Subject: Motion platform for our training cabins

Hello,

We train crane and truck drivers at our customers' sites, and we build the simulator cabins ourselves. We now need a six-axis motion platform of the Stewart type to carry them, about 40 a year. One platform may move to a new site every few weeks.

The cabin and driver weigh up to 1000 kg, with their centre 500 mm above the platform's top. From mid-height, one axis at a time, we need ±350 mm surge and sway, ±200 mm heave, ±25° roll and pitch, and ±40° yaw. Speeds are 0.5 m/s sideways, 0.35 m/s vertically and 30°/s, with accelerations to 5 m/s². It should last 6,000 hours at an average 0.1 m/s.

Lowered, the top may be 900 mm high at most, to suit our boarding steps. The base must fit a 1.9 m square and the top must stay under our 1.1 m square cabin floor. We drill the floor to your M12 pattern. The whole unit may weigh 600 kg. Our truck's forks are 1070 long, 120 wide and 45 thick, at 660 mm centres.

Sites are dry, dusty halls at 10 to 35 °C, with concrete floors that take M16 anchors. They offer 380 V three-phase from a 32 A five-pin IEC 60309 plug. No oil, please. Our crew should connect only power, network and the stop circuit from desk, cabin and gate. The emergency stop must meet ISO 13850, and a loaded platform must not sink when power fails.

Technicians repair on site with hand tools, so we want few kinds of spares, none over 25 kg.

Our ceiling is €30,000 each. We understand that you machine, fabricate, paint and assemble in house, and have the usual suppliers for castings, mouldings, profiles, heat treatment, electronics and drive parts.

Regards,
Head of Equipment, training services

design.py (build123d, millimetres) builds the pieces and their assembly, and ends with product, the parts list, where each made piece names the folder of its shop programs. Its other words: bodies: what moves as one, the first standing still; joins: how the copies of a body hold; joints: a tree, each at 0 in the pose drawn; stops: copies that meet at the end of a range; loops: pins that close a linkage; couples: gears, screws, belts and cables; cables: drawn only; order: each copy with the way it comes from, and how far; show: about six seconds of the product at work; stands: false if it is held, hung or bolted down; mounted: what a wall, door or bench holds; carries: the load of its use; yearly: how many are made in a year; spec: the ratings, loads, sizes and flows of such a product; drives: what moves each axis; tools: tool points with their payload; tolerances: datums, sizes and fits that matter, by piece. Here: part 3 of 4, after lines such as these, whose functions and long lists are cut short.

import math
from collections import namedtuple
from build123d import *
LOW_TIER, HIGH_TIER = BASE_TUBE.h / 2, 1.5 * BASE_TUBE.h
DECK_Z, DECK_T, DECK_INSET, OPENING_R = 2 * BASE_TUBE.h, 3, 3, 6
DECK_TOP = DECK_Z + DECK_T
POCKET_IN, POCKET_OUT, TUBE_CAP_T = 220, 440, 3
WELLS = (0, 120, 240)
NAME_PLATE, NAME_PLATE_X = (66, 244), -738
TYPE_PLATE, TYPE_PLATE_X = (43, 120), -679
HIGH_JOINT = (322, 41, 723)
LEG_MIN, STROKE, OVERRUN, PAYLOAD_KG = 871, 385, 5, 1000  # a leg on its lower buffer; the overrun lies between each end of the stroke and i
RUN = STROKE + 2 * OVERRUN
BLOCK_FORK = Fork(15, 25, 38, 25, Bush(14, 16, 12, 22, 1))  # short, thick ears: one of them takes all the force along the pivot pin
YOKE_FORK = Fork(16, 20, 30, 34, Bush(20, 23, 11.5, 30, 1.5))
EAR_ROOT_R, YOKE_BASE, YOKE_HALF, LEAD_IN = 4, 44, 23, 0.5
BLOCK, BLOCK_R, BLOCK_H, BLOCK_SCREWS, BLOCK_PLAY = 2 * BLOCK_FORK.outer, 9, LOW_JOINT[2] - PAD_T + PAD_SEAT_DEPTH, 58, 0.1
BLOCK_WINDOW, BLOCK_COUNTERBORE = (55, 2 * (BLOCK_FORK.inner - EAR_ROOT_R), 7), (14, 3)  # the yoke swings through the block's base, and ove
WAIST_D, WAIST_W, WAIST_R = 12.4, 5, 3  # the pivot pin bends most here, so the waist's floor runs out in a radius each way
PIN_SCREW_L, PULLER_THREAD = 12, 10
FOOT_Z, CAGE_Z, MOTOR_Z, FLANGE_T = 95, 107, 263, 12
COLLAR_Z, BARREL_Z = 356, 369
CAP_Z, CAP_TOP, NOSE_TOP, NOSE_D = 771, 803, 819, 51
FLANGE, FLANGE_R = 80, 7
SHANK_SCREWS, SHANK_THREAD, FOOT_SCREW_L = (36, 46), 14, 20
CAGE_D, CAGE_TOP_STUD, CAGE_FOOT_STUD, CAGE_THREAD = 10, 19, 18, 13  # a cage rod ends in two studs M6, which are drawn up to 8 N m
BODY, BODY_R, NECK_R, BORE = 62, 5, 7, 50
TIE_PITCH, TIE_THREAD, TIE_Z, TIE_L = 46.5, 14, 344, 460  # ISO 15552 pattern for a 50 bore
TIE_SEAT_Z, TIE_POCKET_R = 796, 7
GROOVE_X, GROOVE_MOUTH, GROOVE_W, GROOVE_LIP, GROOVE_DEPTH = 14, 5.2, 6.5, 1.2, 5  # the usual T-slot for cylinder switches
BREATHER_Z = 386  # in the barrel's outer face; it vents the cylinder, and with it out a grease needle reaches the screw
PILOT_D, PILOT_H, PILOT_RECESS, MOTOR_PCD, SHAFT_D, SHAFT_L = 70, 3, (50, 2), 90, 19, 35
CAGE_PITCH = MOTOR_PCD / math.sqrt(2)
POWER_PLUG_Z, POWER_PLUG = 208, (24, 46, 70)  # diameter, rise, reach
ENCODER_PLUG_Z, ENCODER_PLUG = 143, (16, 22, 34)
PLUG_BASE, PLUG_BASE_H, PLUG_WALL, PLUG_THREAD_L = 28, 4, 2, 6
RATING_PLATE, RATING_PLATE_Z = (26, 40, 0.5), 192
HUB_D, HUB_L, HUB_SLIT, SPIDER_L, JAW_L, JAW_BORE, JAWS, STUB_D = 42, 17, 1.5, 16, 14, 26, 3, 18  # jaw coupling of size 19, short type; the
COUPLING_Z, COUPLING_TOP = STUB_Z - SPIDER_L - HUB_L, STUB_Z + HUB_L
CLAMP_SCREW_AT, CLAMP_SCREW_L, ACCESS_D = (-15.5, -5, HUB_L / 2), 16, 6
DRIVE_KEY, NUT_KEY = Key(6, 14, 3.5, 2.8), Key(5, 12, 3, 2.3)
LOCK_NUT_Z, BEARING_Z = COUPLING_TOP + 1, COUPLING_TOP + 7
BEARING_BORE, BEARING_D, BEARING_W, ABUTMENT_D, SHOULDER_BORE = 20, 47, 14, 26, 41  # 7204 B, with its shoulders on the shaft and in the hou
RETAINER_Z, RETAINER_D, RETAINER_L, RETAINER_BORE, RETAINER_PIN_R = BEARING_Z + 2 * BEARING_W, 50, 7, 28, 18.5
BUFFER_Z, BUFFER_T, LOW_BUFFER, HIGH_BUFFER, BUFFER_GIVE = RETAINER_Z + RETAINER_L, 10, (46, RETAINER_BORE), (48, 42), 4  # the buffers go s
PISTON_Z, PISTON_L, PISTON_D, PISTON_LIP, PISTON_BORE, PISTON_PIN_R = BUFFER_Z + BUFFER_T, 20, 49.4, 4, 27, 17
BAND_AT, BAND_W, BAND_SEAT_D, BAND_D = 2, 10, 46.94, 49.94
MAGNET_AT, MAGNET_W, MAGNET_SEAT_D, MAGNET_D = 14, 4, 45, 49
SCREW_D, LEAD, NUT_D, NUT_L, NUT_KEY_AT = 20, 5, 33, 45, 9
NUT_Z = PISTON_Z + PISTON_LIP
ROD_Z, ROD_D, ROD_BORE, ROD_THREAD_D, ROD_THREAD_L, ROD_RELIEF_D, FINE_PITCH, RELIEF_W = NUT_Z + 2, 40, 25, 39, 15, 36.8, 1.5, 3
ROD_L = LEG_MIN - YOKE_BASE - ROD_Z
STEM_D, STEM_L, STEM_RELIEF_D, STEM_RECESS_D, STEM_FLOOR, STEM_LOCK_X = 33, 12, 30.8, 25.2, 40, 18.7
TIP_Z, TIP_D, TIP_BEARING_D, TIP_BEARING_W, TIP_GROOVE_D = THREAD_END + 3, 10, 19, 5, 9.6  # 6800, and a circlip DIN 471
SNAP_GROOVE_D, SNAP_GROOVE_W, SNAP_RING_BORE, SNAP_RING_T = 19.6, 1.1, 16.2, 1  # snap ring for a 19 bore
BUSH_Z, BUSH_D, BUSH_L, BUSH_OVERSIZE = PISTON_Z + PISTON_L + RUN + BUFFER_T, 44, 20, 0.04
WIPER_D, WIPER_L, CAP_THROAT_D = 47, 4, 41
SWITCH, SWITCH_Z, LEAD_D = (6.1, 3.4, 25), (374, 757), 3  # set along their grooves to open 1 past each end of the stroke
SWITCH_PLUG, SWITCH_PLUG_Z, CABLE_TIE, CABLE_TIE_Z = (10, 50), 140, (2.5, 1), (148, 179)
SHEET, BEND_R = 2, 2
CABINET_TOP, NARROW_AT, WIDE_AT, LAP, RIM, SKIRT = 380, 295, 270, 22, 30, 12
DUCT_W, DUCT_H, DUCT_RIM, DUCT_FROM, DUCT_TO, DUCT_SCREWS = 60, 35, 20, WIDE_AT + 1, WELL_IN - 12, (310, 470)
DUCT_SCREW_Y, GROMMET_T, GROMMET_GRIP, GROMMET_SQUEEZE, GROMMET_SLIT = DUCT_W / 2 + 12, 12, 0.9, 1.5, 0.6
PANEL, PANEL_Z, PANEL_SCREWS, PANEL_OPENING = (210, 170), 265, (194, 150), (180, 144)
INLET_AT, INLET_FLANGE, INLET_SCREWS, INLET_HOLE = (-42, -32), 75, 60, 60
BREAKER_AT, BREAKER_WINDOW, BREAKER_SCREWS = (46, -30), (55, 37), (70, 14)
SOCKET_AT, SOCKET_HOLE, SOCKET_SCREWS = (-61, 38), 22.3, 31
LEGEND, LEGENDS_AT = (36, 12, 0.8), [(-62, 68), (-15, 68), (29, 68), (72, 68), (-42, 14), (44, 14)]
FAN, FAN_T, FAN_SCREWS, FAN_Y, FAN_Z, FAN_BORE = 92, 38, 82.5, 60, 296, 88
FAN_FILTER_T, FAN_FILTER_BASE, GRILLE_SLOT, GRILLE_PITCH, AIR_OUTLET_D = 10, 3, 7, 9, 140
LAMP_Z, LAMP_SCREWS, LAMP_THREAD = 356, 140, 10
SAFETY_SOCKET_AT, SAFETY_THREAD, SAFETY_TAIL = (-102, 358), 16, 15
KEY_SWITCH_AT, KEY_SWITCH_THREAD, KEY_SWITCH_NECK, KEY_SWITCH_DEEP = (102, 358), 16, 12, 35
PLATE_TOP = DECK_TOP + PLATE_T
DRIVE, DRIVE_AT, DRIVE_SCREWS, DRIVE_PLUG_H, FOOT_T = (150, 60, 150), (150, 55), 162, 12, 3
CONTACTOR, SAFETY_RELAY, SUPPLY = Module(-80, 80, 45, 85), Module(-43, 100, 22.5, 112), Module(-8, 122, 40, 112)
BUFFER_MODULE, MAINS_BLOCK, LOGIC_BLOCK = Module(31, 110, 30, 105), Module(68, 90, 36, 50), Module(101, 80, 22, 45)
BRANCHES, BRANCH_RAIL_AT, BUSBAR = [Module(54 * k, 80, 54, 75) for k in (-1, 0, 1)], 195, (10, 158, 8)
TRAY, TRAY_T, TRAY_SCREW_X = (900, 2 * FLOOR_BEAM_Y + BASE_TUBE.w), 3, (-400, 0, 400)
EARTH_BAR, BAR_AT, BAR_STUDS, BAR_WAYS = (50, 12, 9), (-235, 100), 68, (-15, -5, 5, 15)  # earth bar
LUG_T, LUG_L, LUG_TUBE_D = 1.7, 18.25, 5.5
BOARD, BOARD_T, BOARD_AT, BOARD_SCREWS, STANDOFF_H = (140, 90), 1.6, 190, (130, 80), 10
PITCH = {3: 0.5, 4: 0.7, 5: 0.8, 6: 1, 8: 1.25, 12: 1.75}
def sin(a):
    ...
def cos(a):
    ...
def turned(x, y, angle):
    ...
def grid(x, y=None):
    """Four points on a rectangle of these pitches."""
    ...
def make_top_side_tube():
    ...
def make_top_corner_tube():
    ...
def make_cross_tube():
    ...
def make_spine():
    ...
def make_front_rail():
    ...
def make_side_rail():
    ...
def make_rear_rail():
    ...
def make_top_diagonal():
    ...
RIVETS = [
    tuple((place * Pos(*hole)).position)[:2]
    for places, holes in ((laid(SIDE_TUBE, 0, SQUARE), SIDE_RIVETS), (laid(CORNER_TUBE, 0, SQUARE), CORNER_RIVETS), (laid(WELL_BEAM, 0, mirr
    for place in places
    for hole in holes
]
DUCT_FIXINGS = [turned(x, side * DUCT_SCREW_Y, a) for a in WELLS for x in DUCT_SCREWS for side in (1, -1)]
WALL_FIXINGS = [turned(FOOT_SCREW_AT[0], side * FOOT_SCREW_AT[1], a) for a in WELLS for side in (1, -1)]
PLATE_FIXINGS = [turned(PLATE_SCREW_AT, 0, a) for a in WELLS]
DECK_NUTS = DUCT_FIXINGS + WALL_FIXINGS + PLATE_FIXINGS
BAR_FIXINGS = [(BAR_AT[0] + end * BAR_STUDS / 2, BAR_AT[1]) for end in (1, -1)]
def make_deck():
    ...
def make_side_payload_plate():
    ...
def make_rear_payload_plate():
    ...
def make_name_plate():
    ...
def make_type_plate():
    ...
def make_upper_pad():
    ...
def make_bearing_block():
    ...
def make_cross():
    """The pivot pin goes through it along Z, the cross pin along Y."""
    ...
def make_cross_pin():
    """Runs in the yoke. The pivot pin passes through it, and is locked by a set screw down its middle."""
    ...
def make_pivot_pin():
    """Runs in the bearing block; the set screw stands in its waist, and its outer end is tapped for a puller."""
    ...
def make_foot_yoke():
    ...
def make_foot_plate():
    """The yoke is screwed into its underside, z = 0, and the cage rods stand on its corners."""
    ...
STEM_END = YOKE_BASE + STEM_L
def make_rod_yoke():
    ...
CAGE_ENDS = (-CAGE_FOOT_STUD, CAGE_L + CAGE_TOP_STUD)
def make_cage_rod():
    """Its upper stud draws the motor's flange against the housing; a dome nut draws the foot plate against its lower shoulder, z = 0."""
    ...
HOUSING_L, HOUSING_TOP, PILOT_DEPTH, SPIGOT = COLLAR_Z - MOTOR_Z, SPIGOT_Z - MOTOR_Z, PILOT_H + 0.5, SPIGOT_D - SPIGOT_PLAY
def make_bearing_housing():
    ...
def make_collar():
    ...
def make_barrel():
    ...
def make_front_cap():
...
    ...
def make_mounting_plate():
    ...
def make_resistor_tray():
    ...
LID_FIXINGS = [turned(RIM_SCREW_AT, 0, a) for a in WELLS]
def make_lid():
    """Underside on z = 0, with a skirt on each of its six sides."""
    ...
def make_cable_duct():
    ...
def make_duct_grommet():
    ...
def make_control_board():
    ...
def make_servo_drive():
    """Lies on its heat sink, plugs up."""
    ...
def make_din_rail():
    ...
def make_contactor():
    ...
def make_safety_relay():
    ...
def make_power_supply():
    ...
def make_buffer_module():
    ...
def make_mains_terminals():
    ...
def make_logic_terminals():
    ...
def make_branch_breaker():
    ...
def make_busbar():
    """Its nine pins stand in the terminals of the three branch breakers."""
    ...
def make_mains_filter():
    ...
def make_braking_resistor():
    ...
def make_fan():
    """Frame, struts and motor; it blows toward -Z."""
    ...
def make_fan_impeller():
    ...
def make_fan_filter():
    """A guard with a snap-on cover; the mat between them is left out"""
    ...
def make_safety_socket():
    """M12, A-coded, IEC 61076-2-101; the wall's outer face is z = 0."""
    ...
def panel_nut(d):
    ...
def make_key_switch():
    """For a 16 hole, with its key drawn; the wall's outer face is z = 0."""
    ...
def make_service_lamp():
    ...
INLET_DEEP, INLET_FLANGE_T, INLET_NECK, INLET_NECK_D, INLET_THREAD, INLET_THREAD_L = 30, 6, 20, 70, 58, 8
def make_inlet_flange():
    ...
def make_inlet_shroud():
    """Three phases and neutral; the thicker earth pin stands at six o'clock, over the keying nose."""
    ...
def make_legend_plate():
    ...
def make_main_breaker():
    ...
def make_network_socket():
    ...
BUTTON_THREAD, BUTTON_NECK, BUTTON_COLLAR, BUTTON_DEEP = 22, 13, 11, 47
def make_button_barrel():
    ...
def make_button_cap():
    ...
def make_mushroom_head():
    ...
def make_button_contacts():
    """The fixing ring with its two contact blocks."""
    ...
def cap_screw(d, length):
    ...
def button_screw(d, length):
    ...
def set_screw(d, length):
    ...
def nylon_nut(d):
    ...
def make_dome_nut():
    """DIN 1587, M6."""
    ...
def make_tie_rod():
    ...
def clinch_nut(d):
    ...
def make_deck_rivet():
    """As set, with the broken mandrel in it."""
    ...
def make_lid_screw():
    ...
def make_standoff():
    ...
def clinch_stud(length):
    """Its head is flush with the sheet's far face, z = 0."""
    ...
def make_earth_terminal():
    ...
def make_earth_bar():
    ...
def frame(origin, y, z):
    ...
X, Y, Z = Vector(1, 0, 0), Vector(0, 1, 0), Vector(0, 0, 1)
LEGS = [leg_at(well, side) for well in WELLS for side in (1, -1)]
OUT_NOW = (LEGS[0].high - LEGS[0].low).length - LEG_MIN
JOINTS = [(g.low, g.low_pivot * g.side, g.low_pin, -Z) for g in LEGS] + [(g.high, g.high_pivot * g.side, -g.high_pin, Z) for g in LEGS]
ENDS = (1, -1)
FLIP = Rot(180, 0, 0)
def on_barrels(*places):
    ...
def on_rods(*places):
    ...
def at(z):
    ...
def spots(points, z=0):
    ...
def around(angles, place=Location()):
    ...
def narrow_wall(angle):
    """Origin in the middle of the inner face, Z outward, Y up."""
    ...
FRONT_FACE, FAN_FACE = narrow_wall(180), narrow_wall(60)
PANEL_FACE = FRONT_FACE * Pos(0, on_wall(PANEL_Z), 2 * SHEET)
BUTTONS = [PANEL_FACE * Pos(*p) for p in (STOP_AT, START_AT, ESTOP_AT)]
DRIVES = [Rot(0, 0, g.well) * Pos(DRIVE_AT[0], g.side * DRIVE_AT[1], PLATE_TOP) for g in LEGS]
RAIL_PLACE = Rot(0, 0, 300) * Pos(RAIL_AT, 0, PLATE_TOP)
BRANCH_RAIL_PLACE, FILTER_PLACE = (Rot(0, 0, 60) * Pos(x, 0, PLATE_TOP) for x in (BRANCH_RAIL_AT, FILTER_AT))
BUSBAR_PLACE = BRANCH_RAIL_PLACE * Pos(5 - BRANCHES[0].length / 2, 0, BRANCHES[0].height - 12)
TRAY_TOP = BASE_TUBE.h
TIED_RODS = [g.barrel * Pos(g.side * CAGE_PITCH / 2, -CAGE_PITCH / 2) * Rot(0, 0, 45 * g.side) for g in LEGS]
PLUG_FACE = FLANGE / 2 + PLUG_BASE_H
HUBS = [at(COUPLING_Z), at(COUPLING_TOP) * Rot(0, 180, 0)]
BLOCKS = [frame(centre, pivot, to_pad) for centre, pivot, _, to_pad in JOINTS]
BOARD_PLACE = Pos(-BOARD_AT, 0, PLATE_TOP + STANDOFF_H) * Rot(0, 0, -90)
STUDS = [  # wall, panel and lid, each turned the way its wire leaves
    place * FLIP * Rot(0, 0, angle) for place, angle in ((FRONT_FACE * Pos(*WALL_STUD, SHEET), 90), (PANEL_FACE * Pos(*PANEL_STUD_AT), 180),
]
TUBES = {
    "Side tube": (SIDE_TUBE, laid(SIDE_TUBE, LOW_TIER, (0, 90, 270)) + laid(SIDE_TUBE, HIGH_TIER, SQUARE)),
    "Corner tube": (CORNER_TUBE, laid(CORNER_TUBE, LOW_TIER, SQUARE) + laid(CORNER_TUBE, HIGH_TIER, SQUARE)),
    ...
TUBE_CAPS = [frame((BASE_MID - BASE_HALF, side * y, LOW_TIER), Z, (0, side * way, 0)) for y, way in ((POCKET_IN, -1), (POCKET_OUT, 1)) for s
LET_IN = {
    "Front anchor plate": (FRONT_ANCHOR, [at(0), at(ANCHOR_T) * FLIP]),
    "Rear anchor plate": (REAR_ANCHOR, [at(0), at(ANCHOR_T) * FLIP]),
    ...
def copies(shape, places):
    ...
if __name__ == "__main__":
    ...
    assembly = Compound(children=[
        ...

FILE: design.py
        at(TRAY_TOP - TRAY_T) * make_resistor_tray(),  # Resistor tray-1
        *copies(clinch_nut(4), [p * FLIP for p in spots(RESISTOR_FIXINGS, TRAY_TOP - TRAY_T)]),  # Tray nut
        *copies(make_braking_resistor(), [p * Rot(0, 0, 90) for p in spots(RESISTORS_AT, TRAY_TOP)]),  # Braking resistor
        *copies(cap_screw(4, 10), spots(RESISTOR_FIXINGS, TRAY_TOP + FOOT_T)),  # Resistor screw
        *copies(button_screw(5, 12), [p * FLIP for p in spots(TRAY_FIXINGS, TRAY_TOP - TRAY_T)]),  # Tray screw, thread lock
        at(DECK_Z) * make_deck(),  # Deck-1
        *copies(clinch_nut(5), [p * FLIP for p in spots(DECK_NUTS, DECK_Z)]),  # Deck nut
        *copies(clinch_stud(20), spots(BAR_FIXINGS, DECK_Z)),  # Deck stud
        *copies(make_deck_rivet(), spots(RIVETS, DECK_TOP)),  # Deck rivet
        Pos(NAME_PLATE_X, 0, DECK_TOP) * make_name_plate(),  # Name plate-1
        Pos(TYPE_PLATE_X, 0, DECK_TOP) * make_type_plate(),  # Type plate-1
        *copies(make_top_side_tube(), TUBES["Top side tube"][1]),  # Top side tube
        *copies(make_top_corner_tube(), TUBES["Top corner tube"][1]),  # Top corner tube
        *copies(make_cross_tube(), TUBES["Cross tube"][1]),  # Cross tube
        *copies(make_spine(), TUBES["Spine"][1]),  # Spine
        *copies(make_front_rail(), TUBES["Front rail"][1]),  # Front rail
        *copies(make_side_rail(), TUBES["Side rail"][1]),  # Side rail
        *copies(make_rear_rail(), TUBES["Rear rail"][1]),  # Rear rail
        *copies(make_top_diagonal(), TUBES["Top diagonal"][1]),  # Top diagonal
        *copies(make_upper_pad(), LET_IN["Upper pad"][1]),  # Upper pad
        *copies(make_side_payload_plate(), LET_IN["Side payload plate"][1]),  # Side payload plate
        *copies(make_rear_payload_plate(), LET_IN["Rear payload plate"][1]),  # Rear payload plate
        *copies(make_bearing_block(), BLOCKS),  # Bearing block
        *copies(cap_screw(8, 20), [block * p * FLIP for block in BLOCKS for p in spots(grid(BLOCK_SCREWS), BLOCK_FORK.throat + BLOCK_COUNTERBORE[1])]),  # Block screw, thread lock
        *copies(make_block_bush(), [frame(centre, pin, pivot * -end) * at(-BLOCK_FORK.inner) for centre, pivot, pin, _ in JOINTS for end in ENDS]),  # Block bush
        *copies(make_yoke_bush(), [frame(centre, pivot, pin * -end) * at(-YOKE_FORK.inner) for centre, pivot, pin, _ in JOINTS for end in ENDS]),  # Yoke bush
        *copies(make_cross(), [frame(centre, pin, pivot) for centre, pivot, pin, _ in JOINTS]),  # Cross
        *copies(make_cross_pin(), [frame(centre, pivot, pin) for centre, pivot, pin, _ in JOINTS]),  # Cross pin
        *copies(make_pivot_pin(), [frame(centre, pin, pivot) for centre, pivot, pin, _ in JOINTS]),  # Pivot pin
        *copies(set_screw(6, PIN_SCREW_L), [frame(centre, pivot, pin) * at(WAIST_D / 2 + PIN_SCREW_L) for centre, pivot, pin, _ in JOINTS]),  # Pin screw, thread lock
        *copies(make_foot_yoke(), on_barrels(at(0))),  # Foot yoke
        *copies(make_foot_plate(), on_barrels(at(FOOT_Z))),  # Foot plate
        *copies(cap_screw(6, FOOT_SCREW_L), on_barrels(*spots(grid(*SHANK_SCREWS), CAGE_Z))),  # Foot screw, thread lock
        *copies(make_cage_rod(), on_barrels(*around((45, 135, 225, 315), Pos(MOTOR_PCD / 2, 0, CAGE_Z)))),  # Cage rod
        *copies(make_dome_nut(), on_barrels(*[p * FLIP for p in spots(grid(CAGE_PITCH), FOOT_Z)])),  # Cage nut, thread lock
        *copies(make_servo_motor(), on_barrels(at(MOTOR_Z))),  # Servo motor
        *copies(make_motor_rotor(), on_barrels(at(MOTOR_Z))),  # Motor rotor
        *copies(make_power_socket(), on_barrels(frame((0, FLANGE / 2, POWER_PLUG_Z), Z, Y))),  # Power socket
        *copies(make_encoder_socket(), on_barrels(frame((0, FLANGE / 2, ENCODER_PLUG_Z), Z, Y))),  # Encoder socket
        *copies(make_rating_plate(), on_barrels(*[frame((side * FLANGE / 2, 0, RATING_PLATE_Z), Z, X * side) for side in ENDS])),  # Rating plate
        *copies(make_power_plug(), on_barrels(frame((0, PLUG_FACE, POWER_PLUG_Z), Z, Y))),  # Power plug
        *copies(make_encoder_plug(), on_barrels(frame((0, PLUG_FACE, ENCODER_PLUG_Z), Z, Y))),  # Encoder plug
        *copies(key := make_drive_key(), on_barrels(Pos(SHAFT_D / 2 - DRIVE_KEY.sink, 0, SHAFT_KEY_Z) * Rot(0, 90, 0))),  # Shaft key
        *copies(key, on_barrels(Pos(DRIVE_KEY.sink - STUB_D / 2, 0, STUB_KEY_Z) * Rot(0, -90, 0))),  # Screw key
        *copies(make_motor_hub(), on_barrels(HUBS[0])),  # Motor hub
        *copies(make_coupling_spider(), on_barrels(at(COUPLING_Z + HUB_L))),  # Coupling spider
        *copies(make_screw_hub(), on_barrels(HUBS[1])),  # Screw hub
        *copies(cap_screw(5, CLAMP_SCREW_L), on_barrels(*[hub * Pos(CLAMP_SCREW_AT) * Rot(90, 0, 0) for hub in HUBS])),  # Clamp screw, thread lock
        *copies(make_bearing_housing(), on_barrels(at(MOTOR_Z))),  # Bearing housing
        *copies(make_lock_nut(), on_barrels(at(LOCK_NUT_Z))),  # Bearing lock nut
        *copies(make_bearing_outer_ring(), on_barrels(at(BEARING_Z), at(BEARING_Z + BEARING_W))),  # Thrust bearing outer ring
        *copies(make_bearing_inner_ring(), on_barrels(at(BEARING_Z), at(BEARING_Z + BEARING_W))),  # Thrust bearing inner ring
        *copies(make_bearing_retainer(), on_barrels(at(RETAINER_Z))),  # Bearing retainer
        *copies(make_ball_screw(), on_barrels(at(0))),  # Ball screw
        *copies(make_tip_inner_ring(), on_barrels(at(TIP_Z))),  # Tip bearing inner ring
        *copies(make_tip_outer_ring(), on_barrels(at(TIP_Z))),  # Tip bearing outer ring
        *copies(make_tip_bush(), on_barrels(at(TIP_Z))),  # Tip bush
        *copies(make_tip_snap_ring(), on_barrels(at(TIP_Z - SNAP_RING_T))),  # Tip snap ring
        *copies(make_shaft_circlip(), on_barrels(at(TIP_CLIP_Z))),  # Shaft circlip
        *copies(make_lower_buffer(), on_barrels(at(BUFFER_Z))),  # Lower buffer
        *copies(make_upper_buffer(), on_barrels(at(BUSH_Z - BUFFER_T))),  # Upper buffer
        *copies(make_collar(), on_barrels(at(COLLAR_Z))),  # Collar
        *copies(make_barrel(), on_barrels(at(BARREL_Z))),  # Barrel

        *copies(make_limit_switch(), [g.barrel * Pos(g.side * x, GROOVE_DEPTH - BODY / 2, z) for g in LEGS for x, z in zip((GROOVE_X, -GROOVE_X), SWITCH_Z)]),  # Limit switch
        *copies(make_switch_plug(), [rod * p for rod in TIED_RODS for p in spots(PLUGS_AT, SWITCH_PLUG_Z)]),  # Switch plug
        *copies(make_cable_tie(), [rod * at(z) for rod in TIED_RODS for z in CABLE_TIE_Z]),  # Cable tie
        *copies(breather := make_breather(), on_barrels(Pos(0, BODY / 2, BREATHER_Z) * Rot(-90, 0, 0))),  # Breather
        *copies(make_front_cap(), on_barrels(at(CAP_Z))),  # Front cap
        *copies(make_rod_bush(), on_barrels(at(BUSH_Z))),  # Rod bush
        *copies(make_rod_wiper(), on_barrels(at(NOSE_TOP - WIPER_L))),  # Rod wiper
        *copies(make_tie_rod(), on_barrels(*spots(grid(TIE_PITCH), TIE_Z + TIE_L))),  # Tie rod
        *copies(nylon_nut(6), on_barrels(*spots(grid(TIE_PITCH), TIE_SEAT_Z))),  # Tie nut
        *copies(make_ball_nut(), on_rods(at(NUT_Z))),  # Ball nut
        *copies(make_nut_key(), on_rods(Pos(NUT_D / 2 - NUT_KEY.sink, 0, NUT_Z + NUT_KEY_AT) * Rot(0, 90, 0))),  # Nut key
        *copies(make_piston(), on_rods(at(PISTON_Z))),  # Piston
        *copies(make_wear_ring(), on_rods(at(PISTON_Z + BAND_AT))),  # Wear ring
        *copies(make_piston_magnet(), on_rods(at(PISTON_Z + MAGNET_AT))),  # Piston magnet
        *copies(make_rod(), on_rods(at(ROD_Z))),  # Rod
        *copies(make_rod_yoke(), on_rods(at(LEG_MIN) * FLIP)),  # Rod yoke
        *copies(set_screw(4, 6), on_rods(Pos(STEM_LOCK_X, 0, LEG_MIN - YOKE_BASE + 6))),  # Yoke set screw
        *copies(breather, on_rods(at(LEG_MIN - YOKE_FORK.throat))),  # Rod breather
        at(DECK_TOP) * make_mounting_plate(),  # Mounting plate-1
        *copies(button_screw(5, 12), spots(PLATE_FIXINGS, PLATE_TOP)),  # Plate screw
        *copies(make_servo_drive(), DRIVES),  # Servo drive
        FILTER_PLACE * make_mains_filter(),  # Mains filter-1
        *copies(cap_screw(4, 8), spots(DRIVE_FIXINGS + FILTER_FIXINGS, PLATE_TOP + FOOT_T)),  # Unit screw, thread lock
        *copies(make_din_rail(), [RAIL_PLACE, BRANCH_RAIL_PLACE]),  # DIN rail
        *copies(button_screw(4, 6), spots(RAIL_FIXINGS, PLATE_TOP + 1)),  # Rail screw
        RAIL_PLACE * Pos(0, CONTACTOR.y) * make_contactor(),  # Contactor-1
        RAIL_PLACE * Pos(0, SAFETY_RELAY.y) * make_safety_relay(),  # Safety relay-1
        RAIL_PLACE * Pos(0, SUPPLY.y) * make_power_supply(),  # Power supply-1
        RAIL_PLACE * Pos(0, BUFFER_MODULE.y) * make_buffer_module(),  # Backup module-1
        RAIL_PLACE * Pos(0, MAINS_BLOCK.y) * make_mains_terminals(),  # Mains terminals-1
        RAIL_PLACE * Pos(0, LOGIC_BLOCK.y) * make_logic_terminals(),  # Logic terminals-1
        *copies(make_branch_breaker(), [BRANCH_RAIL_PLACE * Pos(0, branch.y) for branch in BRANCHES]),  # Branch breaker
        BUSBAR_PLACE * make_busbar(),  # Busbar-1
        Pos(*BAR_AT, PLATE_TOP) * make_earth_bar(),  # Earth bar-1
        *copies(clinch_stud(12), STUDS),  # Earth stud
        *copies(make_earth_terminal(), [stud * at(SHEET) for stud in STUDS]),  # Earth terminal
        *copies(nylon_nut(5), [stud * at(SHEET + LUG_T) for stud in STUDS] + spots(BAR_FIXINGS, PLATE_TOP + FOOT_T)),  # Earth nut
        *copies(make_standoff(), spots(BOARD_FIXINGS, PLATE_TOP)),  # Standoff
        BOARD_PLACE * make_control_board(),  # Control board-1
        *copies(button_screw(3, 6), spots(BOARD_FIXINGS, PLATE_TOP + STANDOFF_H + BOARD_T)),  # Board screw
        *copies(make_duct_wall(), around(WELLS, Pos(WIDE_AT, 0, DECK_TOP))),  # Duct wall
        FRONT_FACE * make_front_wall(),  # Front wall-1
        narrow_wall(300) * make_side_wall(),  # Side wall-1
        FAN_FACE * make_fan_wall(),  # Fan wall-1
        *copies(make_cable_duct(), around(WELLS, Pos(DUCT_FROM, 0, DECK_TOP))),  # Cable duct
        *copies(make_duct_grommet(), around(WELLS, frame((DUCT_TO - GROMMET_T, 0, DECK_TOP), Z, X))),  # Duct grommet
        *copies(button_screw(5, 8), spots(WALL_FIXINGS + DUCT_FIXINGS, DECK_TOP + SHEET)),  # Deck screw
        *copies(make_fan(), [FAN_FACE * p for p in spots(FANS, -FAN_T)]),  # Fan
        *copies(make_fan_impeller(), [FAN_FACE * p for p in spots(FANS, -FAN_T)]),  # Fan impeller
        *copies(make_fan_filter(), [FAN_FACE * p for p in spots(FANS, SHEET)]),  # Fan filter
        FAN_FACE * Pos(*SAFETY_SOCKET, SHEET) * make_safety_socket(),  # Safety socket-1
        FAN_FACE * Pos(*SAFETY_SOCKET) * FLIP * panel_nut(SAFETY_THREAD),  # Safety socket nut-1
        FAN_FACE * Pos(*KEY_SWITCH, SHEET) * make_key_switch(),  # Recovery key switch-1
        FAN_FACE * Pos(*KEY_SWITCH) * FLIP * panel_nut(KEY_SWITCH_THREAD),  # Key switch nut-1
        FAN_FACE * Pos(0, on_wall(LAMP_Z)) * FLIP * make_service_lamp(),  # Service lamp-1
        *copies(cap_screw(4, 50), [FAN_FACE * p for p in spots(FAN_FIXINGS, SHEET + FAN_FILTER_BASE)]),  # Fan screw
        *copies(nylon_nut(4), [FAN_FACE * p * FLIP for p in spots(FAN_FIXINGS, -FAN_T)]),  # Fan nut
        *copies(button_screw(4, 10), [FAN_FACE * p for p in spots(LAMP_FIXINGS, SHEET)]),  # Lamp screw
        *copies(button_screw(4, 8), [PANEL_FACE * p for p in spots(grid(*PANEL_SCREWS))]),  # Panel screw
        *copies(clinch_nut(4), [FRONT_FACE * p * FLIP for p in spots(PANEL_FIXINGS)] + [PANEL_FACE * p * FLIP for p in spots(INLET_FIXINGS, -SHEET)]),  # Panel nut
        PANEL_FACE * at(-SHEET) * make_control_panel(),  # Control panel-1
        *copies(make_legend_plate(), [PANEL_FACE * p for p in spots(LEGENDS_AT)]),  # Legend plate
        PANEL_FACE * Pos(*INLET_AT) * make_inlet_flange(),  # Inlet flange-1
        PANEL_FACE * Pos(*INLET_AT, INLET_NECK) * make_inlet_shroud(),  # Inlet shroud-1
        *copies(button_screw(4, 12), [PANEL_FACE * p for p in spots(INLET_FIXINGS, INLET_FLANGE_T)]),  # Inlet screw
        PANEL_FACE * Pos(*BREAKER_AT) * make_main_breaker(),  # Main breaker-1
        PANEL_FACE * Pos(*SOCKET_AT) * make_network_socket(),  # Network socket-1
        *copies(button_screw(3, 10), [PANEL_FACE * p for p in spots(BREAKER_FIXINGS) + spots(SOCKET_FIXINGS, 3)]),  # Device screw
        *copies(nylon_nut(3), [PANEL_FACE * p * FLIP for p in spots(SOCKET_FIXINGS, -SHEET)]),  # Socket nut
        BUTTONS[0] * make_button_barrel(),  # Stop button barrel-1
        BUTTONS[0] * make_button_cap(),  # Stop button cap-1
        BUTTONS[0] * make_button_contacts(),  # Stop button contacts-1
        BUTTONS[1] * make_button_barrel(),  # Start button barrel-1
        BUTTONS[1] * make_button_cap(),  # Start button cap-1
        BUTTONS[1] * make_button_contacts(),  # Start button contacts-1
        BUTTONS[2] * make_button_barrel(),  # Emergency stop barrel-1
        BUTTONS[2] * make_mushroom_head(),  # Emergency stop head-1
        BUTTONS[2] * make_button_contacts(),  # Emergency stop contacts-1
        *copies(clinch_nut(5), [p * FLIP for p in spots(LID_FIXINGS, CABINET_TOP - 2 * SHEET)]),  # Lid nut
        at(CABINET_TOP - SHEET) * make_lid(),  # Lid-1
        *copies(make_lid_screw(), spots(LID_FIXINGS, CABINET_TOP)),  # Lid screw
    ])


# ================================================================ pieces
def made(name, material, finish, **more):
    return {name: {"folder": name.lower().replace(" ", "_"), "material": material, "finish": finish, **more}}


def bought(name, sold_as, material=None, finish=None, grams=None, **more):
    told = {"material": material, "finish": finish, "grams": grams}
    return {name: {"bought": sold_as, **{key: value for key, value in told.items() if value}, **more}}


def thread(male, d, start, end, pitch=None):
    """From start to end; a single number is a height on the Z axis."""
    start, end = (p if isinstance(p, tuple) else (0, 0, p) for p in (start, end))
    return {"male": male, "d": d, "pitch": pitch or PITCH[d], "from": start, "to": end}


def tapped(d, points, top, bottom):
    return [thread(False, d, (x, y, top), (x, y, bottom)) for x, y in points]


STEEL, BLACK, BLACKENED, BLACK_ANODISED, ALUMINIUM = "mild steel S235", "#1d1d1f paint", "blackened steel", "#242426 anodised aluminium", "aluminium 6061-T6"
MOTOR = "AC servo motor, 80 frame, 400 V, 2 kW, 5.5 N m to 3500 rpm, 19 N m peak, 6000 rpm at most, spring brake 24 V 9.5 N m, multi-turn absolute encoder"
COUPLING = "backlash-free jaw coupling 42 x 50, keyed clamping hubs 19 and 18, spider 98 Shore A, 21 N m, 42 N m peak, 9000 rpm"
SCREW_SET = "ground ball screw 20 x 5 with keyed cylindrical nut 33 x 45, thread 459 long, 21 kN"  # its maker welds on the drive end, and grinds both ends to these sizes
THRUST_BEARING = "angular contact ball bearing 7204 B, 20 x 47 x 14, sealed and greased, matched for light preload"
TIP_BEARING = "ball bearing 6800, 10 x 19 x 5, shielded"
COOLING_FAN = "axial fan 92 x 92 x 38 with ribbed corners, 24 V 9 W, 160 m3/h"
SAFETY_PORT = "panel socket M12 A, 8 poles, 30 V 2 A, with nut M16 x 1.5"
RECOVERY_KEY = "key switch 16 mm, two positions, 2 NO, 24 V 1 A, with nut M16 x 1"
INLET = "panel inlet IEC 60309, 3P+N+E, 400 V 32 A"
BUTTON_KINDS = {
    "Stop button": ("lit push button head 22 mm, flush, smoked lens", "cap", "black plastic", "2 NC and a red fault lamp"),
    "Start button": ("lit push button head 22 mm, flush, green lens", "cap", "green plastic", "1 NO and a run lamp"),
    "Emergency stop": ("emergency stop head 22 mm, 34 mm mushroom, twist release", "head", "red plastic", "2 NC"),
}
PIECES = [
    *[made(name, STEEL, BLACK) for name in [*TUBES, "Tube cap", "Front anchor plate", "Rear anchor plate", "Lower pad", "Upper pad", "Side payload plate", "Rear payload plate", "Deck"]],
    *[made(name, "steel DC01", BLACK) for name in ("Duct wall", "Front wall", "Side wall", "Fan wall", "Lid", "Control panel", "Cable duct")],
    *[made(name, "stainless steel 304", "stainless steel") for name in ("Name plate", "Type plate")],
    made("Bearing block", "alloy steel 34CrNiMo6", BLACKENED),  # milled roughly, hardened and tempered to 1200 MPa tensile strength, then finished
    *[made(name, "steel C45", BLACKENED) for name in ("Cross", "Foot yoke", "Foot plate")],
    *[made(name, "case-hardening steel 16MnCr5", BLACKENED) for name in ("Cross pin", "Pivot pin")],
    *[made(name, ALUMINIUM, BLACK_ANODISED) for name in ("Collar", "Front cap")],
    made("Rod yoke", "steel C45", BLACKENED, threads=[thread(True, STEM_D, YOKE_BASE + RELIEF_W, STEM_END, FINE_PITCH)]),
    made("Cage rod", "alloy steel 42CrMo4", "nickel", threads=[thread(True, 6, end, end + way * CAGE_THREAD) for end, way in zip(CAGE_ENDS, (1, -1))]),
    made("Bearing housing", ALUMINIUM, BLACK_ANODISED, threads=[
        thread(False, RETAINER_D, RETAINER_Z + 1 - MOTOR_Z, HOUSING_TOP, 1), *tapped(6, grid(TIE_PITCH), HOUSING_L, HOUSING_L - TIE_THREAD), *tapped(6, grid(CAGE_PITCH), 0, FLANGE_T),
    ]),
    made("Bearing retainer", "steel C45", BLACKENED, threads=[thread(True, RETAINER_D, RETAINER_OUT[2][1], RETAINER_L, 1)]),
    made("Barrel", "aluminium 6063-T6", "#d8d9db anodised aluminium"),
    made("Piston", "aluminium 7075-T6", "aluminium", threads=[thread(False, ROD_THREAD_D, PISTON_LIP + RELIEF_W, PISTON_L, FINE_PITCH)]),
    made("Rod", "hardened shaft steel", "chrome", threads=[thread(True, ROD_THREAD_D, 0, ROD_THREAD_L, FINE_PITCH), thread(False, STEM_D, ROD_L - STEM_DEPTH, ROD_L, FINE_PITCH)]),
    made("Tip bush", "phosphor bronze", "bronze"),
    *[made(name, "TPU", "#c9822b rubber") for name in ("Lower buffer", "Upper buffer")],  # polyurethane of 95 Shore A
    made("Duct grommet", "rubber NBR", "black rubber"),
    *[made(name, "aluminium 5052-H32", "aluminium") for name in ("Mounting plate", "Resistor tray")],
    made("Control board", "FR4", "green plastic"),
    bought("Deck rivet", "blind rivet ISO 15979, 4.8 x 14, steel, grip 7 to 9", "mild steel", "zinc steel", 2.8, set=True),
    bought("Block bush", "flanged composite bush 14 x 16 x 12, flange 22", "mild steel strip with sintered bronze and PTFE lining", "tin-plated steel", 5.6),
    bought("Yoke bush", "flanged composite bush 20 x 23 x 11.5, flange 30", "mild steel strip with sintered bronze and PTFE lining", "tin-plated steel", 12),
    bought("Shaft circlip", "shaft circlip DIN 471 10 x 1, groove 9.6 x 1.1", "spring steel", "blackened spring steel", 0.35, flexible=True),
    bought("Tip snap ring", "snap ring for a bore 19 x 1, groove 19.6 x 1.1", "spring steel", "blackened spring steel", 0.7, flexible=True),
    bought("Servo motor", MOTOR, "aluminium", "#1a1a1c paint", 3000),
    bought("Motor rotor", MOTOR, "steel", "bright steel", 1500),
    *[
        bought(name, MOTOR, "zinc", "nickel", 25, threads=[thread(True, d - 2 * PLUG_WALL, PLUG_BASE_H, PLUG_BASE_H + PLUG_THREAD_L, 1)])
        for name, (d, _, _) in (("Power socket", POWER_PLUG), ("Encoder socket", ENCODER_PLUG))
    ],
    bought("Rating plate", "self-adhesive rating plate 26 x 40", "aluminium", "white paint", 1),
    bought("Legend plate", "self-adhesive legend plate 36 x 12", "ABS", "white plastic", 0.4),
    bought("Power plug", "angled motor plug, keyed, 6 poles, 630 V 20 A", "zinc", "nickel", 110, threads=[thread(False, POWER_PLUG[0] - 2 * PLUG_WALL, 0, PLUG_THREAD_L + 1, 1)]),
    bought("Encoder plug", "angled encoder plug, keyed, 8 poles, shielded", "zinc", "nickel", 35, threads=[thread(False, ENCODER_PLUG[0] - 2 * PLUG_WALL, 0, PLUG_THREAD_L + 1, 1)]),
    bought("Shaft key", MOTOR, "steel C45", "bright steel", 3.6),  # the motor comes with it fitted
    bought("Screw key", "parallel key DIN6885 A 6 x 6 x 14, steel C45", "steel C45", "bright steel", 3.6),
    bought("Nut key", "parallel key DIN6885 A 5 x 5 x 12, steel C45", "steel C45", "bright steel", 2.1),
    *[
        bought(name, COUPLING, "aluminium", "aluminium", 57, threads=[thread(False, 5, (x, HUB_SLIT / 2, z), (x, HUB_D / 3, z))])
        for name in ("Motor hub", "Screw hub") for x, _, z in [CLAMP_SCREW_AT]
    ],
    bought("Coupling spider", COUPLING, "TPU", "red rubber", 9),
    bought("Ball screw", SCREW_SET, "bearing steel", "bright steel", 1150, threads=[thread(True, BEARING_BORE, LOCK_NUT_Z, BEARING_Z - 1, 1)]),
    bought("Ball nut", SCREW_SET, "bearing steel", "grey steel", 170),
    bought("Bearing lock nut", "slotted bearing lock nut DIN 981 KM4, M20 x 1, 32 x 6", "steel", "zinc steel", 19, threads=[thread(False, BEARING_BORE, 0, BEARING_Z - LOCK_NUT_Z, 1)]),
    bought("Thrust bearing outer ring", THRUST_BEARING, "bearing steel 100Cr6", "bright steel", 56),
    bought("Thrust bearing inner ring", THRUST_BEARING, "bearing steel 100Cr6", "bright steel", 52),
    bought("Tip bearing outer ring", TIP_BEARING, "bearing steel 100Cr6", "bright steel", 3),
    bought("Tip bearing inner ring", TIP_BEARING, "bearing steel 100Cr6", "bright steel", 2.4),
    bought("Rod bush", "wrapped composite bush 40 x 44 x 20", "steel-backed bronze", "bronze", 40),
    bought("Rod wiper", "steel-cased rod wiper 40 x 47 x 4, to press in", "rubber NBR", "black rubber", 3),
    bought("Wear ring", "split guide ring 50 x 47 x 9.7", "acetal (POM)", "#6b5a3e plastic", 3, flexible=True),
    bought("Piston magnet", "split magnet ring 49 x 45 x 4, rubber bonded", "rubber NBR", "black rubber", 4),
    bought("Limit switch", "magnetic cylinder switch for T-slots with clamp screw, 24 V, NC", "PA6", "black plastic", 4),
    bought("Switch plug", "cable plug and socket M8 A, 3 poles, keyed, 60 V 3 A", "TPU", "black plastic", 8),
    bought("Cable tie", "cable tie 100 x 2.5", "PA6", "black plastic", 0.3, flexible=True),
    *[bought(name, "sintered breather M6, 8 across flats", "brass", "nickel", 3, threads=[thread(True, 6, -5.5, 0)]) for name in ("Breather", "Rod breather")],
    bought("Servo drive", "servo drive 400 V three-phase, 2 kW, 6 A, 18 A peak, CANopen, safe torque off, ready contact, brake output 24 V, brake chopper", "aluminium", "dark grey plastic", 1500),
    bought("Mains filter", "mains filter for three phases and neutral, 480 V 32 A", "steel", "zinc steel", 1200),
    bought("Braking resistor", "braking resistor 68 ohm 500 W in an aluminium case, with thermal switch", "aluminium", "aluminium", 1050),
    bought("DIN rail", "top-hat rail EN 60715, 35 x 7.5", "steel", "zinc steel", 85),
    bought("Contactor", "contactor 3 poles 400 V 32 A, coil 24 V with suppressor, clip for a 35 mm rail", "PA6", "grey plastic", 530),
    bought("Safety relay", "two-channel safety relay 24 V with delayed contacts, clip for a 35 mm rail", "PA6", "yellow plastic", 200),
    bought("Power supply", "power supply 230 V to 24 V 10 A with fuse, clip for a 35 mm rail", "aluminium", "aluminium", 620),
    bought("Backup module", "capacitor buffer module 24 V 10 A, clip for a 35 mm rail", "aluminium", "aluminium", 430),
    bought("Mains terminals", "terminal block 5 poles 500 V 41 A, clip for a 35 mm rail", "PA6", "grey plastic", 110),
    bought("Logic terminals", "fused terminal block 24 V 10 A, clip for a 35 mm rail", "PA6", "blue plastic", 60),
    bought("Branch breaker", "circuit breaker 3 poles 400 V 16 A, clip for a 35 mm rail", "PA6", "#d9d9d4 plastic", 340),
    bought("Busbar", "insulated comb busbar, 3 phases, 9 pins, 400 V 63 A, with feed terminals", "PA6", "grey plastic", 70),
    bought("Earth terminal", "bare ring terminal 6 mm2, M5", "copper, tinned", "tin", 2.2),
    bought("Earth bar", "earth bar with 4 screw terminals for 6 mm2", "brass", "brass", 52),
    bought("Standoff", "male-female hexagon standoff M3 x 10 + 6, 5.5 across flats, brass", "brass", "brass", 2.2, threads=[thread(True, 3, -0.75, -6), thread(False, 3, STANDOFF_H, STANDOFF_H - 6)]),
    bought("Fan", COOLING_FAN, "PBT-GF30", "black plastic", 110),
    bought("Fan impeller", COOLING_FAN, "PBT-GF30", "dark grey plastic", 80),
    bought("Fan filter", "filter guard with mat, 92 x 92", "ABS", "black plastic", 25),
    bought("Safety socket", SAFETY_PORT, "brass", "nickel", 16, threads=[thread(True, SAFETY_THREAD, 0, -SAFETY_TAIL, 1.5)]),
    bought("Safety socket nut", SAFETY_PORT, "brass", "nickel", 3, threads=[thread(False, SAFETY_THREAD, 0, 3, 1.5)]),
    bought("Recovery key switch", RECOVERY_KEY, "brass", "nickel", 25, threads=[thread(True, KEY_SWITCH_THREAD, 0, -KEY_SWITCH_NECK, 1)]),
    bought("Key switch nut", RECOVERY_KEY, "brass", "nickel", 3, threads=[thread(False, KEY_SWITCH_THREAD, 0, 3, 1)]),
    bought("Service lamp", "LED cabinet lamp 24 V 3 W", "PC", "white plastic", 70, threads=tapped(4, [(x, 0) for x, _ in LAMP_FIXINGS], 0, LAMP_THREAD)),
    bought("Inlet flange", INLET, "PA6", "#e9e6df plastic", 150, threads=[thread(False, INLET_THREAD, INLET_NECK, INLET_NECK - INLET_THREAD_L - 2, 2)]),
    bought("Inlet shroud", INLET, "PA6", "#e0263c plastic", 90, threads=[thread(True, INLET_THREAD, 0, -INLET_THREAD_L, 2)]),
    bought("Main breaker", "panel circuit breaker and main switch, 3 poles 400 V 25 A", "PA6", "#d9d9d4 plastic", 340, threads=tapped(3, grid(*BREAKER_SCREWS), -SHEET, -SHEET - 6)),
    bought("Network socket", "flanged RJ45 panel socket", "zinc", "nickel", 30),
    *[
        part
        for name, (sold_as, top, colour, contacts) in BUTTON_KINDS.items()
        for part in (
            bought(f"{name} barrel", sold_as, "PA6", "chrome", 14, threads=[thread(True, BUTTON_THREAD, 0, -BUTTON_NECK, 1.5)]),
            bought(f"{name} {top}", sold_as, "PC", colour, 4),
            bought(f"{name} contacts", f"contact block 24 V with fixing ring M22, {contacts}", "PA6", "grey plastic", 30, threads=[thread(False, BUTTON_THREAD, -SHEET, -BUTTON_NECK, 1.5)]),
        )
    ],
    bought("Lid screw", "knurled thumb screw M5 x 10, with collar, head 20 x 11.5", "stainless steel 303", BLACKENED, 15, threads=[thread(True, 5, 0, -10)]),
    *[bought(name, size, finish=BLACKENED) for name, size in {
        "Block screw, thread lock": "ISO4762 M8x20", "Clamp screw, thread lock": f"ISO4762 M5x{CLAMP_SCREW_L}", "Pin screw, thread lock": f"ISO4026 M6x{PIN_SCREW_L}", "Yoke set screw": "ISO4026 M4x6", "Earth stud": "STUD M5x12",
    }.items()],
    *[bought(name, size) for name, size in {
        "Tie rod": f"ROD M6x{TIE_L}", "Tie nut": "ISO7040 M6", "Cage nut, thread lock": "DIN1587 M6", "Foot screw, thread lock": f"ISO4762 M6x{FOOT_SCREW_L}",
        "Plate screw": "ISO7380 M5x12", "Unit screw, thread lock": "ISO4762 M4x8", "Rail screw": "ISO7380 M4x6",
        "Deck nut": "CLINCH M5", "Deck stud": "STUD M5x20", "Earth nut": "ISO7040 M5", "Fan screw": "ISO4762 M4x50", "Fan nut": "ISO10511 M4", "Lamp screw": "ISO7380 M4x10",
        "Board screw": "ISO7380 M3x6", "Device screw": "ISO7380 M3x10", "Socket nut": "ISO10511 M3", "Panel screw": "ISO7380 M4x8", "Inlet screw": "ISO7380 M4x12", "Panel nut": "CLINCH M4", "Lid nut": "CLINCH M5",
        "Deck screw": "ISO7380 M5x8", "Tray screw, thread lock": "ISO7380 M5x12", "Tray nut": "CLINCH M4", "Resistor screw": "ISO4762 M4x10",
    }.items()],
]


# ================================================================ bodies and joins
def nth(piece, k, each=1):
    """The k-th set of a piece's copies, counted from 0."""
    return [f"{piece}-{k * each + n + 1}" for n in range(each)]


def first(piece, count=1):
    return nth(piece, 0, count)


BLOCK_SCREW, CLAMP_SCREW, PIN_SCREW, FOOT_SCREW, CAGE_NUT = (f"{name}, thread lock" for name in ("Block screw", "Clamp screw", "Pin screw", "Foot screw", "Cage nut"))
PER_LEG = {
    "barrel": {
        "Foot yoke": 1, "Foot plate": 1, FOOT_SCREW: 4, "Cage rod": 4, CAGE_NUT: 4, "Servo motor": 1, "Power socket": 1, "Encoder socket": 1, "Rating plate": 2, "Power plug": 1, "Encoder plug": 1, "Bearing housing": 1,
        "Thrust bearing outer ring": 2, "Bearing retainer": 1, "Lower buffer": 1, "Upper buffer": 1, "Collar": 1, "Barrel": 1, "Limit switch": 2, "Switch plug": 2, "Cable tie": 2, "Breather": 1,
        "Front cap": 1, "Rod bush": 1, "Rod wiper": 1, "Tie rod": 4, "Tie nut": 4,
    },
    "screw": {
        "Motor rotor": 1, "Shaft key": 1, "Motor hub": 1, "Coupling spider": 1, "Screw hub": 1, CLAMP_SCREW: 2, "Screw key": 1, "Bearing lock nut": 1, "Thrust bearing inner ring": 2, "Ball screw": 1,
        "Tip bearing inner ring": 1, "Shaft circlip": 1,
    },
    "tip": {"Tip bearing outer ring": 1, "Tip bush": 1, "Tip snap ring": 1},
    "rod": {"Ball nut": 1, "Nut key": 1, "Piston": 1, "Wear ring": 1, "Piston magnet": 1, "Rod": 1, "Rod yoke": 1, "Yoke set screw": 1, "Rod breather": 1},
}
LEG_PARTS = [{piece: nth(piece, k, each) for parts in PER_LEG.values() for piece, each in parts.items()} for k in range(6)]
Joint = namedtuple("Joint", "cross cross_pin pivot_pin pin_screw block block_bushes block_screws yoke yoke_bushes")
JOINT_PARTS = [
    Joint(
        *[f"{piece}-{j + 1}" for piece in ("Cross", "Cross pin", "Pivot pin", PIN_SCREW, "Bearing block")], nth("Block bush", j, 2), nth(BLOCK_SCREW, j, 4),
        *nth("Rod yoke" if j > 5 else "Foot yoke", j % 6), nth("Yoke bush", j, 2),
    )
    for j in range(12)
]
LAID = {f"{name}-{n}": (tube, place) for name, (tube, places) in TUBES.items() for n, place in enumerate(places, 1)}


def tubes_at(points):
    """The tubes whose outline holds one of these points."""
    def holds(tube, place, point):
        x, y, z = (place.inverse() * Pos(point)).position
        start, end = (side * tube.length / 2 + y * sin(m) / cos(m) for side, m in zip((-1, 1), tube.mitres))
        return start < x < end and abs(y) < tube.section.w / 2 and abs(z) < tube.section.h / 2
    return [name for name, (tube, place) in LAID.items() if any(holds(tube, place, p) for p in points)]


def beside(plate, place):
    """A point just outside the middle of each edge of a plate."""
    corners = [Vector(*c[:2], plate.t / 2) for c in plate.outline]
    middle = sum(corners, Vector()) / len(corners)
    return [(place * Pos((a + b) / 2 + ((a + b) / 2 - middle).normalized() * 3)).position for a, b in zip(corners, corners[1:] + corners[:1])]


WELDED_ON = {
    **{name: [(place * Pos(p)).position for p in ((tube.length / 2 + 1, 0, 0), (-tube.length / 2 - 1, 0, 0))] + [place.position + Z * (tube.section.h / 2 + 1)] for name, (tube, place) in LAID.items()},
    **{name: [(place * at(TUBE_CAP_T + 1)).position] for name, place in zip(first("Tube cap", 4), TUBE_CAPS)},
    **{f"{name}-{n}": beside(plate, place) for name, (plate, places) in LET_IN.items() for n, place in enumerate(places, 1)},
}
SEAMS = sorted({tuple(sorted((name, other))) for name, points in WELDED_ON.items() for other in tubes_at(points)})  # MIG, ground flush outside
NARROW_WALLS = ["Fan wall-1", "Front wall-1", "Side wall-1"]
SPOT_WELDS = [(wall, f"Duct wall-{(k + n) % 3 + 1}") for k, wall in enumerate(NARROW_WALLS) for n in (0, 1)]
MODULES = ["Contactor-1", "Safety relay-1", "Power supply-1", "Backup module-1", "Mains terminals-1", "Logic terminals-1"]
BRANCH_BREAKERS = first("Branch breaker", 3)
BASE_FRAME = sorted((name for name, (_, place) in LAID.items() if place.position.Z < DECK_Z), key=lambda name: LAID[name][1].position.Z > LOW_TIER + 1)
TOP_FRAME = [name for name in LAID if name not in BASE_FRAME]
PAYLOAD_PLATES = [*first("Side payload plate", 2), "Rear payload plate-1"]
ANCHOR_PLATES = first("Front anchor plate", 2) + first("Rear anchor plate", 2)
DECK_INSERTS = first("Deck nut", len(DECK_NUTS)) + first("Deck stud", 2)

BODIES = {"base": ["Deck-1"]}
JOINS = [  # all threads but those of lid screws, plugs and nylon nuts go together with thread lock
    *[(*pair, "weld") for pair in SEAMS + SPOT_WELDS],
    *[(plate, "Deck-1", "glue") for plate in ("Name plate-1", "Type plate-1")],
    *[(plate, "Control panel-1", "glue") for plate in first("Legend plate", len(LEGENDS_AT))],
    *[(*pair, "glue") for pair in zip(first("Duct grommet", 3), first("Cable duct", 3))],
    *[(module, "DIN rail-1", "snap") for module in MODULES],
    *[(breaker, "DIN rail-2", "snap") for breaker in BRANCH_BREAKERS],
    *[("Busbar-1", breaker, "clamp") for breaker in BRANCH_BREAKERS],
    *[(nut, "Resistor tray-1", "press") for nut in first("Tray nut", len(RESISTOR_FIXINGS))],
    *[(nut, "Front wall-1", "press") for nut in nth("Panel nut", 0, 4)],
    *[(nut, "Control panel-1", "press") for nut in nth("Panel nut", 1, 4)],
    *[(nut, wall, "press") for nut, wall in zip(first("Lid nut", 3), first("Duct wall", 3))],
    *[(part, "Deck-1", "press") for part in DECK_INSERTS],
    *[(stud, sheet, "press") for stud, sheet in zip(first("Earth stud", 3), ("Front wall-1", "Control panel-1", "Lid-1"))],
]
for joint in JOINT_PARTS:
    JOINS += [(bush, fork, "press") for fork, bushes in ((joint.block, joint.block_bushes), (joint.yoke, joint.yoke_bushes)) for bush in bushes]
for n, (parts, low, high) in enumerate(zip(LEG_PARTS, JOINT_PARTS, JOINT_PARTS[6:]), 1):
    BODIES |= {f"{body} {n}": [copy for piece in pieces for copy in parts[piece]] for body, pieces in PER_LEG.items()}
    BODIES |= {f"{end} cross {n}": [joint.cross, joint.cross_pin, joint.pivot_pin, joint.pin_screw] for end, joint in (("lower", low), ("upper", high))}
    BODIES[f"barrel {n}"] += low.yoke_bushes
    BODIES[f"rod {n}"] += high.yoke_bushes
    JOINS += [(copy, *parts[seat], join) for piece, seat, join in (
        ("Rod bush", "Front cap", "press"), ("Rod wiper", "Front cap", "press"), ("Tip bearing outer ring", "Tip bush", "press"), ("Limit switch", "Barrel", "clamp"),
        ("Thrust bearing inner ring", "Ball screw", "press"), ("Tip bearing inner ring", "Ball screw", "press"), ("Screw key", "Ball screw", "press"), ("Nut key", "Ball nut", "press"),
        ("Motor hub", "Motor rotor", "clamp"), ("Screw hub", "Ball screw", "clamp"),
        ("Lower buffer", "Bearing retainer", "glue"), ("Upper buffer", "Front cap", "glue"), ("Rating plate", "Servo motor", "glue"),
    ) for copy in parts[piece]]
    JOINS += [(tie, parts["Cage rod"][3 if LEGS[n - 1].side > 0 else 2], "tie") for tie in parts["Cable tie"]]
    JOINS += [(parts["Cable tie"][0], plug, "tie") for plug in parts["Switch plug"]]

BODIES["top"] = [*TOP_FRAME, *PAYLOAD_PLATES, *first("Upper pad", 3), *[copy for joint in JOINT_PARTS[6:] for copy in (joint.block, *joint.block_bushes, *joint.block_screws)]]


# ================================================================ motion
def hinge(name, on, moves, centre, axis, **more):
    return {"name": name, "type": "hinge", "on": on, "moves": moves, "at": centre, "axis": axis, **more}


# The controller keeps the top frame within surge and sway 350, heave 200, roll and pitch 25 and yaw 40, one at a time and less together.
# With the payload's centre 500 above the frame a leg holds up to 6 kN there, and 8 kN as it speeds up; the brake holds 11.9 kN, and the drives cap the motor's torque so that it pushes no harder.
# As in any hexapod, strokes far apart lead to singular poses. The board's two processors each work out where the platform will be in 60 ms, or 27 mm of
# a leg at full speed, which stops within 20. Each stops all six drives if a leg would hold over 8 kN there, or a joint would come to the end of its range.
# Both also hold each leg to a speed that falls over the last 65 of its stroke, from 450 mm/s to 50 at the limit switch, where the drive stops it.
# From there the brake alone, with 30 ms to close, stops a lowered leg in 3 of the 4 that are left; either buffer alone takes the 3 J of that speed.
MID_HEAVE = 206
TRAVEL = (-OUT_NOW, RUN - OUT_NOW)
LOW_PIVOT, LOW_SWING, HIGH_SWING, HIGH_PIVOT = (-12, 36), (-20, 49), (-30, 40), (-95, 28)  # until parts meet, with the joint's other axis as drawn
BUSH_AT = (BLOCK_FORK.inner + BLOCK_FORK.outer) / 2
MOTOR_NM, MOTOR_CAP_NM, MOTOR_RPM, SCREW_EFFICIENCY = 5.5, 10.5, 5400, 0.9  # the cap is set in the drives; the motor alone could give 19
NEWTONS_A_NM = 2000 * math.pi * SCREW_EFFICIENCY / LEAD
AXES, LOOPS, COUPLES, STOPS, SERVOS = [], [], [], [], []
for n, (g, parts) in enumerate(zip(LEGS, LEG_PARTS), 1):
    AXES += [
        hinge(f"lower pivot {n}", "base", f"lower cross {n}", g.low, g.low_pivot, range=LOW_PIVOT),
        hinge(f"lower swing {n}", f"lower cross {n}", f"barrel {n}", g.low, g.low_pin, range=sorted(g.side * a for a in LOW_SWING)),
        hinge(f"motor {n}", f"barrel {n}", f"screw {n}", g.low + g.way * RETAINER_Z, g.way),
        hinge(f"tip bearing {n}", f"screw {n}", f"tip {n}", g.low + g.way * (TIP_Z + TIP_BEARING_W / 2), g.way),
        {"name": f"leg {n}", "type": "turn-slide", "on": f"barrel {n}", "moves": f"rod {n}", "at": g.low + g.way * BUSH_Z, "axis": g.way, "range": {"slide": TRAVEL, "turn": (-180, 180)}},
        hinge(f"upper swing {n}", f"rod {n}", f"upper cross {n}", g.high, g.high_pin, range=sorted(g.side * a for a in HIGH_SWING)),
    ]
    if n == 1:
        AXES.append(hinge("upper pivot 1", "upper cross 1", "top", g.high, g.high_pivot, range=HIGH_PIVOT))
    else:  # each end of the pivot pin in its bush
        LOOPS += [{"between": [f"upper cross {n}", "top"], "at": g.high + g.high_pivot * (end * BUSH_AT), "axis": g.high_pivot} for end in ENDS]
    # the rod's own turn adds up to 0.6 to the stroke, which the controller takes off; the couple leaves it out
    COUPLES.append({"follows": f"motor {n}", "drive": f"leg {n}.slide", "ratio": -360 / LEAD, "between": parts["Ball screw"] + parts["Ball nut"], "unit": True})
    STOPS += [{"joint": f"leg {n}.slide", "at": end, "between": [*parts["Piston"], buffer]} for end, buffer in zip(TRAVEL, parts["Lower buffer"] + parts["Upper buffer"])]
    SERVOS.append({
        "joint": f"leg {n}.slide", "by": parts["Servo motor"] + parts["Motor rotor"], "brake": True,
        "rated": round(MOTOR_NM * NEWTONS_A_NM), "peak": round(MOTOR_CAP_NM * NEWTONS_A_NM), "speed": round(MOTOR_RPM * LEAD / 60),
    })


def pose(seconds, surge=0, sway=0, heave=MID_HEAVE, roll=0, pitch=0, yaw=0):
    """The six strokes that bring the top frame there."""
    moving = Pos(surge, sway, HIGH_JOINT[2] + heave) * Rot(roll, pitch, yaw) * at(-HIGH_JOINT[2])
    return {"move": {f"leg {n}.slide": round(((moving * Pos(g.high)).position - g.low).length - LEG_MIN - OUT_NOW, 1) for n, g in enumerate(LEGS, 1)}, "seconds": seconds}


SHOW = [pose(1.1, heave=MID_HEAVE + 200), pose(0.8, surge=350), pose(0.6, pitch=25), pose(0.7, roll=25), pose(0.7, pitch=-25), pose(0.6, surge=-350), pose(0.7, sway=-350), pose(0.7, yaw=40), pose(0.9, heave=0)]


# ================================================================ order of assembly
def put(copies, way=None, travel=30):
    copies = [copies] if isinstance(copies, str) else copies
    return {"put": copies} if way is None else {"put": copies, "from": way, "travel": travel}


def sprung_on(copies):
    return {"put": copies, "in_place": "opened"}


def built_aside(name, steps, way, travel):
    return [{"group": name, "steps": steps}, put(f"@{name}", way, travel)]


def laid_in_jig(names):
    return [put(names[0]), *[put(name, Z, 170) for name in names[1:]]]


def bushed(fork, bushes, axis):
    """Each bush is drawn into its ear from between the ears."""
    return [put(fork), *[put(bush, axis * -end, 14) for bush, end in zip(bushes, ENDS)]]


def block_on_pad(j):
    joint, (_, pivot, _, to_pad) = JOINT_PARTS[j], JOINTS[j]
    return [*built_aside(f"{joint.block} with bushes", bushed(joint.block, joint.block_bushes, pivot), -to_pad, 30), put(joint.block_screws, -to_pad, 30)]


def yoke_on_leg(j, way, travel, *more):
    joint = JOINT_PARTS[j]
    return built_aside(f"{joint.yoke} with bushes", [*bushed(joint.yoke, joint.yoke_bushes, JOINTS[j][2]), *more], way, travel)


def cross_in_yoke(j, way):
    return [put(JOINT_PARTS[j].cross, way, 40), put(JOINT_PARTS[j].cross_pin, JOINTS[j][2], 62)]


def pinned(j):
    """The pivot pin slips in by hand, and closes the joint."""
    joint, (_, pivot, pin, to_pad) = JOINT_PARTS[j], JOINTS[j]
    return [{"put": [joint.pivot_pin], "path": [pivot * (BLOCK + (4 if j > 5 else 20)), to_pad * -120]}, put(joint.pin_screw, pin, 60)]


def earthed(n, inward):
    """The stud is pressed in from outside; lug and nut go on from inside."""
    return [put(f"Earth stud-{n}", -inward, 15), put(f"Earth terminal-{n}", inward, 12), put(f"Earth nut-{n}", inward, 12)]


def leg_steps(n):
    g, p = LEGS[n - 1], LEG_PARTS[n - 1]
    up, down, across = g.way, -g.way, g.low_pin.cross(g.way)
    return [
        put(p["Ball screw"] + p["Ball nut"]), put(p["Nut key"], g.high_pin.cross(g.way), 8),
        *built_aside(f"tip bearing with bush {n}", [put(p["Tip bearing inner ring"] + p["Tip bearing outer ring"]), put(p["Tip bush"], up, 10), sprung_on(p["Tip snap ring"])], up, 12),
        put(p["Shaft circlip"], up, 6),
        *built_aside(f"piston {n}", [put(p["Piston"]), sprung_on(p["Wear ring"] + p["Piston magnet"])], down, 95), put(p["Rod"], up, 460),
        *built_aside(f"retainer {n}", [put(p["Bearing retainer"]), put(p["Lower buffer"], up, 10)], down, 75),
        *[put([p["Thrust bearing inner ring"][k], p["Thrust bearing outer ring"][k]], down, 55) for k in (1, 0)],
        put(p["Bearing lock nut"], down, 26), put(p["Screw key"], -across, 8), put(p["Bearing housing"], down, 68),
        *built_aside(f"screw hub {n}", [put(p["Screw hub"]), put(p[CLAMP_SCREW][1], -g.low_pin, 25)], down, 62), put(p["Collar"], up, 478),
        *built_aside(f"tube {n}", [put(p["Barrel"]), put(p["Limit switch"], up, 425), put(p["Breather"], g.low_pin, 10)], up, 472),
        *built_aside(f"cap {n}", [put(p["Front cap"]), put(p["Rod bush"], down, 46), put(p["Rod wiper"], up, 8), put(p["Upper buffer"], down, 26)], up, 60),
        put(p["Tie rod"], up, 480), put(p["Tie nut"], up, 25), *yoke_on_leg(n + 5, up, 15), put(p["Yoke set screw"] + p["Rod breather"], up, 12),
        *built_aside(f"motor with hub {n}", [
            put(p["Servo motor"] + p["Motor rotor"] + p["Shaft key"] + p["Power socket"] + p["Encoder socket"]), *[put(plate, across * side, 5) for plate, side in zip(p["Rating plate"], ENDS)],
            put(p["Motor hub"], up, 35), put(p[CLAMP_SCREW][0], -g.low_pin, 25), put(p["Coupling spider"], up, 18),
        ], down, 45),
        put(p["Cage rod"], down, 25), *yoke_on_leg(n - 1, down, 35, put(p["Foot plate"], up, 10), put(p[FOOT_SCREW], up, 25)), put(p[CAGE_NUT], down, 12),
        *[put(plug, across * g.side - g.low_pin, 15) for plug in p["Switch plug"]], {"put": p["Cable tie"], "in_place": "tied"},
        *cross_in_yoke(n - 1, down), *cross_in_yoke(n + 5, up),
    ]


PANEL_OUT, FAN_OUT = (Vector(*turned(1, 0, a)) for a in (180, 60))
BUTTON_HEADS = [f"{name} {part}-1" for name, (_, top, *_) in BUTTON_KINDS.items() for part in ("barrel", top)]
ORDER = [
    *laid_in_jig(BASE_FRAME),
    put(first("Tube cap", 4), -X, 45), put(ANCHOR_PLATES + first("Lower pad", 3), Z, 170),
    *built_aside("tray with resistors", [
        put("Resistor tray-1"), put(first("Tray nut", len(RESISTOR_FIXINGS)), -Z, 5), put(first("Braking resistor", 6), Z), put(first("Resistor screw", len(RESISTOR_FIXINGS)), Z, 15),
    ], -Z, 40),
    put(first("Tray screw, thread lock", len(TRAY_FIXINGS)), -Z, 15),
    *built_aside("deck with nuts", [put("Deck-1"), put(DECK_INSERTS, -Z, 25)], Z, 30), put(first("Deck rivet", len(RIVETS)), Z, 15), put(["Name plate-1", "Type plate-1"], Z, 10),
    *built_aside("switchgear", [
        put("Mounting plate-1"), put(first("Servo drive", 6) + ["Mains filter-1"] + first("DIN rail", 2) + first("Standoff", 4), Z),
        put(first("Unit screw, thread lock", 14) + first("Rail screw", 4) + ["Control board-1"], Z, 15), put(first("Board screw", 4), Z, 10), put(MODULES, Z, 10),
        *[put(part, Z, 10) for part in (*BRANCH_BREAKERS, "Busbar-1")],
    ], Z, 30),
    put(first("Plate screw", 3) + ["Earth bar-1"], Z, 15), put(["Earth nut-4", "Earth nut-5"], Z, 12),
